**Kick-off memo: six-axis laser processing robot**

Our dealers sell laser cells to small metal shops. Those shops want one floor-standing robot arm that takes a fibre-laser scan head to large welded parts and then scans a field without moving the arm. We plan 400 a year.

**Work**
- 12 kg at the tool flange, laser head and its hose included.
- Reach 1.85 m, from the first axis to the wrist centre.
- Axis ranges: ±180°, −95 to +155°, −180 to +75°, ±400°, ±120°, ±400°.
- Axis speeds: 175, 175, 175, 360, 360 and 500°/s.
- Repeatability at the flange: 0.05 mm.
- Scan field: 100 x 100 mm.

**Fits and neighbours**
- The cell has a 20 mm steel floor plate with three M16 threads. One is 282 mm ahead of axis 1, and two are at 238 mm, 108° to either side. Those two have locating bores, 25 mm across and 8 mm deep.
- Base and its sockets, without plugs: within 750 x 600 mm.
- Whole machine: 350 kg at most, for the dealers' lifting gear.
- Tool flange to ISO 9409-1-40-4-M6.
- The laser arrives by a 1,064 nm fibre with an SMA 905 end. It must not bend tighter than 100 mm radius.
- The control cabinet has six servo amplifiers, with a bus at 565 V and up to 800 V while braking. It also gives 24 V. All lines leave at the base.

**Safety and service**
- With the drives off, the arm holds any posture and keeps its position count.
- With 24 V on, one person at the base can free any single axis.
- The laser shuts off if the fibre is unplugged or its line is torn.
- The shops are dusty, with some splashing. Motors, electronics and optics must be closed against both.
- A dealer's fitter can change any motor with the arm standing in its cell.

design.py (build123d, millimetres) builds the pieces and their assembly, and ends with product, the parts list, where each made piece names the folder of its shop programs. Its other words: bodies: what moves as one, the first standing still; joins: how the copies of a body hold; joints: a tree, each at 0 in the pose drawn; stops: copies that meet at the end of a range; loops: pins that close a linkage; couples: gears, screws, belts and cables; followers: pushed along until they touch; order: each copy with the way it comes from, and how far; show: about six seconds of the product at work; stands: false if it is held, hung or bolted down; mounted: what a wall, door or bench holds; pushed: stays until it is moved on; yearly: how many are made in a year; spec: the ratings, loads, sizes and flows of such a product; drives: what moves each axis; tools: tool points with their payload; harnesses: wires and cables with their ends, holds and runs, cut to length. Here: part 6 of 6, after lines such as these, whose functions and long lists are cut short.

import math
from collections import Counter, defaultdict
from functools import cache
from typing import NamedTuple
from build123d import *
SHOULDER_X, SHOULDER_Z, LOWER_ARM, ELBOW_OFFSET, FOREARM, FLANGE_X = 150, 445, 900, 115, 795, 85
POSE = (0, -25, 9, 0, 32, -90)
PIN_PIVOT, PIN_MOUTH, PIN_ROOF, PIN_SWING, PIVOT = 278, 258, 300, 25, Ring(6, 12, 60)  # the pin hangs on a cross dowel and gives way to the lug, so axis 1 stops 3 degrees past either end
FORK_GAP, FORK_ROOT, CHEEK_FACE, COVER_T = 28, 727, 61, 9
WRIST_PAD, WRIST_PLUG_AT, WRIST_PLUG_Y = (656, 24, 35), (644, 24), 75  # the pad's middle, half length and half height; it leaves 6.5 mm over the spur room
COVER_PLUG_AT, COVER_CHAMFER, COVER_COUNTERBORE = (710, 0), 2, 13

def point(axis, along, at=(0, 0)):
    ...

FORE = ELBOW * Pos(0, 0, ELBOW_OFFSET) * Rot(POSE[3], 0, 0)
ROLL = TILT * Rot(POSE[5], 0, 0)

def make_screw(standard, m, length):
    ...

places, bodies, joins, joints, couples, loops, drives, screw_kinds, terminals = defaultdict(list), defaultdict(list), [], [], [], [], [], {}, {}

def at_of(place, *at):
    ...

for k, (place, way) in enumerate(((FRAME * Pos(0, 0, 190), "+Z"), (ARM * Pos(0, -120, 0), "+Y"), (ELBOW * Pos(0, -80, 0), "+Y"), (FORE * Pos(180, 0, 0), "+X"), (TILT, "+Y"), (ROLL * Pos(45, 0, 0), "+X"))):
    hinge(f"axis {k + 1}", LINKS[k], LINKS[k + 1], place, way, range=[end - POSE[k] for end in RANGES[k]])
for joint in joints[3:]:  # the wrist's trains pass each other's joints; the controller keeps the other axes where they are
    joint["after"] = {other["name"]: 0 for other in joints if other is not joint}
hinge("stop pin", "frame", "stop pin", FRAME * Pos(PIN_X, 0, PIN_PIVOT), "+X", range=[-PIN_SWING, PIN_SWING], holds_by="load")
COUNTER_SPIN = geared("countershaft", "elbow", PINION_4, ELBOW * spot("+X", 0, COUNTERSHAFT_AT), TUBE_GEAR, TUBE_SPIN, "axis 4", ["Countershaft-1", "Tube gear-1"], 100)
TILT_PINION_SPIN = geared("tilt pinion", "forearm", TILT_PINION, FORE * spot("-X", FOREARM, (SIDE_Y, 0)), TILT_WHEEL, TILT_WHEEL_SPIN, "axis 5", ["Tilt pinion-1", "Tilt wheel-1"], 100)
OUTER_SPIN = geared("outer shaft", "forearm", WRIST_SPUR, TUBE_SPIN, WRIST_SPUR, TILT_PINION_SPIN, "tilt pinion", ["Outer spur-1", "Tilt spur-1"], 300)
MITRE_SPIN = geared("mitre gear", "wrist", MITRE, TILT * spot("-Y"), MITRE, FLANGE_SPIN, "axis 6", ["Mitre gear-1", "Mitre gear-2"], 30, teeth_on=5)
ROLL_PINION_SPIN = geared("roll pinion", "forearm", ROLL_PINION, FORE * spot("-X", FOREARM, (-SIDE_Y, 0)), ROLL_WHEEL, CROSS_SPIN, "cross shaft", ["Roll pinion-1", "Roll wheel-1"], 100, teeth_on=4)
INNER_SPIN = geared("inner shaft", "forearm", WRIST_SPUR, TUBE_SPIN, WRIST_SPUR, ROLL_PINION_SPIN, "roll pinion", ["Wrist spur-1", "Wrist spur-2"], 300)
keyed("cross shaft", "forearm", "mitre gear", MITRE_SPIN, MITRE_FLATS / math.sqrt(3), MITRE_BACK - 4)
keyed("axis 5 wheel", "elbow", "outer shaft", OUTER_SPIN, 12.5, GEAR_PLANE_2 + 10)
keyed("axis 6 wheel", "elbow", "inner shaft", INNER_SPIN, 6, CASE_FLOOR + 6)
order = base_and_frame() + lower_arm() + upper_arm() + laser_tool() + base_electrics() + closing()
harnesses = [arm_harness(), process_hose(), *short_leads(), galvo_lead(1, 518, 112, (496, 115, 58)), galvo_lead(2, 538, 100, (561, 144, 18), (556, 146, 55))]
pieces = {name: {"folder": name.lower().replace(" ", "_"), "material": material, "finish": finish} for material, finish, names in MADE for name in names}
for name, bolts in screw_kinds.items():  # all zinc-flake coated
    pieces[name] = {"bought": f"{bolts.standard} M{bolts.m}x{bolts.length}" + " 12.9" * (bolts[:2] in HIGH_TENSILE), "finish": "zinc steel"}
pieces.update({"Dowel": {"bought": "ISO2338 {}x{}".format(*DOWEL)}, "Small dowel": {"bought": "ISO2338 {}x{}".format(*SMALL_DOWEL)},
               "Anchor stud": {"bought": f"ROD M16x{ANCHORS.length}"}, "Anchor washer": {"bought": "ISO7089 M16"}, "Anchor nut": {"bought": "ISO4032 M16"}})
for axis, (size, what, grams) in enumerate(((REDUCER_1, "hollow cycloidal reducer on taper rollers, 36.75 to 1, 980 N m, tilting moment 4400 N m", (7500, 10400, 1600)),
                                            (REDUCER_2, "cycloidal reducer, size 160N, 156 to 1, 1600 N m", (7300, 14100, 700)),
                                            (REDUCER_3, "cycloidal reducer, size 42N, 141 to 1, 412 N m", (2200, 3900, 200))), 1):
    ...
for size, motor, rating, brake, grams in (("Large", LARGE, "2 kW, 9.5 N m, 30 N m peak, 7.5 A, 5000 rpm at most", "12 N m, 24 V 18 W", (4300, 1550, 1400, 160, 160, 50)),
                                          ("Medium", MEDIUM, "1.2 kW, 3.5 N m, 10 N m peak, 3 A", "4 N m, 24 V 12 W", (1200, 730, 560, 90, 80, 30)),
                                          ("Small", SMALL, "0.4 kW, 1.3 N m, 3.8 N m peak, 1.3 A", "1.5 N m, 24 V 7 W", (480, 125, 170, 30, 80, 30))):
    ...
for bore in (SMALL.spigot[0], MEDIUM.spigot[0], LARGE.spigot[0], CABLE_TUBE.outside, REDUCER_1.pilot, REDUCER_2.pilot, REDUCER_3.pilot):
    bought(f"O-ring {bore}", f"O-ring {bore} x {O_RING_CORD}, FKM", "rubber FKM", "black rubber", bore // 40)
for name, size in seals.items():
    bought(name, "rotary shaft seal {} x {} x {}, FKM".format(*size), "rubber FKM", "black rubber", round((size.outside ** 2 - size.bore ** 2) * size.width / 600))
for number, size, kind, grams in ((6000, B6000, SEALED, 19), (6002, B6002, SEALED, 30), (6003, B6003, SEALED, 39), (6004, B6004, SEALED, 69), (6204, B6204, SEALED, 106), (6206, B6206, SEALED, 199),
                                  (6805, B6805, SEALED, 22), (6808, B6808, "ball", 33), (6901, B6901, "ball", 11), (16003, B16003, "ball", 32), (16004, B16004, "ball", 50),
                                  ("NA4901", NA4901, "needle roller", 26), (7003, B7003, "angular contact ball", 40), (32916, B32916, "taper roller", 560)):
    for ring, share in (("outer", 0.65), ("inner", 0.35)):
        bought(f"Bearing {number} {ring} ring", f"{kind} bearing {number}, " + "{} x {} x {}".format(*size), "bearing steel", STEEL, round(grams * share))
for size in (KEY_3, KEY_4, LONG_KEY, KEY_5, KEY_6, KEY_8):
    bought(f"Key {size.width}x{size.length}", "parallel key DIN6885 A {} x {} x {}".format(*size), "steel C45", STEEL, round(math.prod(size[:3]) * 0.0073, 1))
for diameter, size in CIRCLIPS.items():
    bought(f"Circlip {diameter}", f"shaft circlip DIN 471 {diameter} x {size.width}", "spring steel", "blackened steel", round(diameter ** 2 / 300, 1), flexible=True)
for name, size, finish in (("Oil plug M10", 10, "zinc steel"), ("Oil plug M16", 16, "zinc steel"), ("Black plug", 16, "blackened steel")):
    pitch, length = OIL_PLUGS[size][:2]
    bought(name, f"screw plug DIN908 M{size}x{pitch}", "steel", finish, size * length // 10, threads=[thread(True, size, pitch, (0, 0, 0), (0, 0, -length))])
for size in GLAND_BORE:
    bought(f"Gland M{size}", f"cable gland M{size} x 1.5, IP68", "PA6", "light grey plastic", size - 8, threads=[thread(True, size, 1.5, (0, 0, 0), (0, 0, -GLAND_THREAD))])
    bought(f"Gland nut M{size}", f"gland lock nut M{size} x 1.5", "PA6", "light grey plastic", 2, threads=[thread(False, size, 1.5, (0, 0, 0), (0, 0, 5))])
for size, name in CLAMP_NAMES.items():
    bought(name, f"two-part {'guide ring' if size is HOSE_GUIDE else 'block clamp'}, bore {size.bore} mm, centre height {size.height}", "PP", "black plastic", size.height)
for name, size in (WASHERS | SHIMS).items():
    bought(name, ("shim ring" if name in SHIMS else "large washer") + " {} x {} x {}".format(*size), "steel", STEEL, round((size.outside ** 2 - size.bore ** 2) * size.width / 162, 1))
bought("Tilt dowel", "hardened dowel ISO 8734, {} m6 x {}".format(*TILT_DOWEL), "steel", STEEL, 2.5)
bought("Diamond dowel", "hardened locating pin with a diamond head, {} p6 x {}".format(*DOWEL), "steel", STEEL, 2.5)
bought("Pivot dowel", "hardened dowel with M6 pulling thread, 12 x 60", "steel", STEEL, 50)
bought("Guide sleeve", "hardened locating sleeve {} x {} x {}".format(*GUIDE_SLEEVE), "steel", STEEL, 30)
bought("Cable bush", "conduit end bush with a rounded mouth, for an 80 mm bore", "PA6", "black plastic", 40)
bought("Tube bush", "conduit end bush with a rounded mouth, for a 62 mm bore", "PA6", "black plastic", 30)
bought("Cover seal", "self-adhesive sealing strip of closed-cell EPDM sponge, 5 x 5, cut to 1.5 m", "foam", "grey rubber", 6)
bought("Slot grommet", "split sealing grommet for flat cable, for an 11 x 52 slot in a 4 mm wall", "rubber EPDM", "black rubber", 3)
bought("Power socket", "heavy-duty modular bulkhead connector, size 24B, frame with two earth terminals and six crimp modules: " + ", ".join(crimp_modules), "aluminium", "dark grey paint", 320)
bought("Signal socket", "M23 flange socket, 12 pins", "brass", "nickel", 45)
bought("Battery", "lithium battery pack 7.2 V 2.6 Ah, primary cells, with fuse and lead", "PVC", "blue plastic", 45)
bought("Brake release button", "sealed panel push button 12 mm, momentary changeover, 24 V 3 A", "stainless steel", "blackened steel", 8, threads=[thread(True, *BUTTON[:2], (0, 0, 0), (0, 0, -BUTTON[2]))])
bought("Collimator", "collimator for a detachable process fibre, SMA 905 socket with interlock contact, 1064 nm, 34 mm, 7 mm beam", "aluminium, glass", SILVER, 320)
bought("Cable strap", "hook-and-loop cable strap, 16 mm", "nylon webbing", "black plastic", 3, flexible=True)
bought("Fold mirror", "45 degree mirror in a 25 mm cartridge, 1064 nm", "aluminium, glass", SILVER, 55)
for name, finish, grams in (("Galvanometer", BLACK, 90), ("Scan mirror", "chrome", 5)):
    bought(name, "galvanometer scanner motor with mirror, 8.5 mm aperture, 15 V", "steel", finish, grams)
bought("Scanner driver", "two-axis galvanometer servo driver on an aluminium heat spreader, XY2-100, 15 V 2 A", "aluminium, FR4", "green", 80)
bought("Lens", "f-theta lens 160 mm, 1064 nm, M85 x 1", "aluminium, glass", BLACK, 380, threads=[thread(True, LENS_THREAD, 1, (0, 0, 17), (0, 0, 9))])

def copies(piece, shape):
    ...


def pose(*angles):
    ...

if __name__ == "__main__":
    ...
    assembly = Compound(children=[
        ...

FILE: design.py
        *copies("Button screw M5x12", make_screw("ISO7380", 5, 12)),  # Button screw M5x12
        *copies("Button screw M6x12", make_screw("ISO7380", 6, 12)),  # Button screw M6x12
        places["Button screw M8x16"][0] * make_screw("ISO7380", 8, 16),  # Button screw M8x16-1
    ])

product = {
    "name": "Six-axis laser processing robot",
    "yearly": 400,
    "pieces": pieces,
    "bodies": dict(bodies),
    "joins": joins,
    "joints": joints,
    "couples": couples,
    "loops": loops,
    "drives": drives,
    "followers": [{"joint": "stop pin", "between": ["Stop pin-1", "Base-1"], "pushed": True}],  # its weight swings it back once the lug lets go
    "stops": [{"joint": "stop pin", "at": angle, "between": ["Stop pin-1", "Turning frame-1"]} for angle in (-PIN_SWING, PIN_SWING)],
    "tools": [{"on": "Tool flange-1", "at": at_of(ROLL, FLANGE_X, 0, 0), "payload_kg": 12}],
    "harnesses": harnesses,
    "order": order,
    "show": [
        {"move": pose(-45, 20, 5, 40, 35, -60), "seconds": 1.5},
        {"move": {"mirror x": 10, "mirror y": -10}, "seconds": 0.3},
        {"move": {"mirror x": -10, "mirror y": 10}, "seconds": 0.3},
        {"move": pose(0, 5, 22, 20, 15, -35), "seconds": 1},
        {"move": pose(45, 35, -20, -20, 55, -15), "seconds": 1},
        {"move": {"mirror x": 10, "mirror y": -10}, "seconds": 0.3},
        {"move": {"mirror x": 0, "mirror y": 0}, "seconds": 0.3},
        {"move": pose(*POSE), "seconds": 1.5},
    ],
    "stands": False,
    "mounted": ["Base-1", "Anchor stud-1", "Anchor stud-2", "Anchor stud-3"],
    "spec": {"grams": 284000 + 8000,
             "flows": [{"of": "oil", "bar": 0.2, "bore": 5,  # the wrist's, from plug to plug
                        "in": at_of(FORE, *point("Y", CHEEK_FACE, WRIST_PLUG_AT)), "out": at_of(FORE, *point("Y", CHEEK_FACE - 1, COVER_PLUG_AT))}]},
}
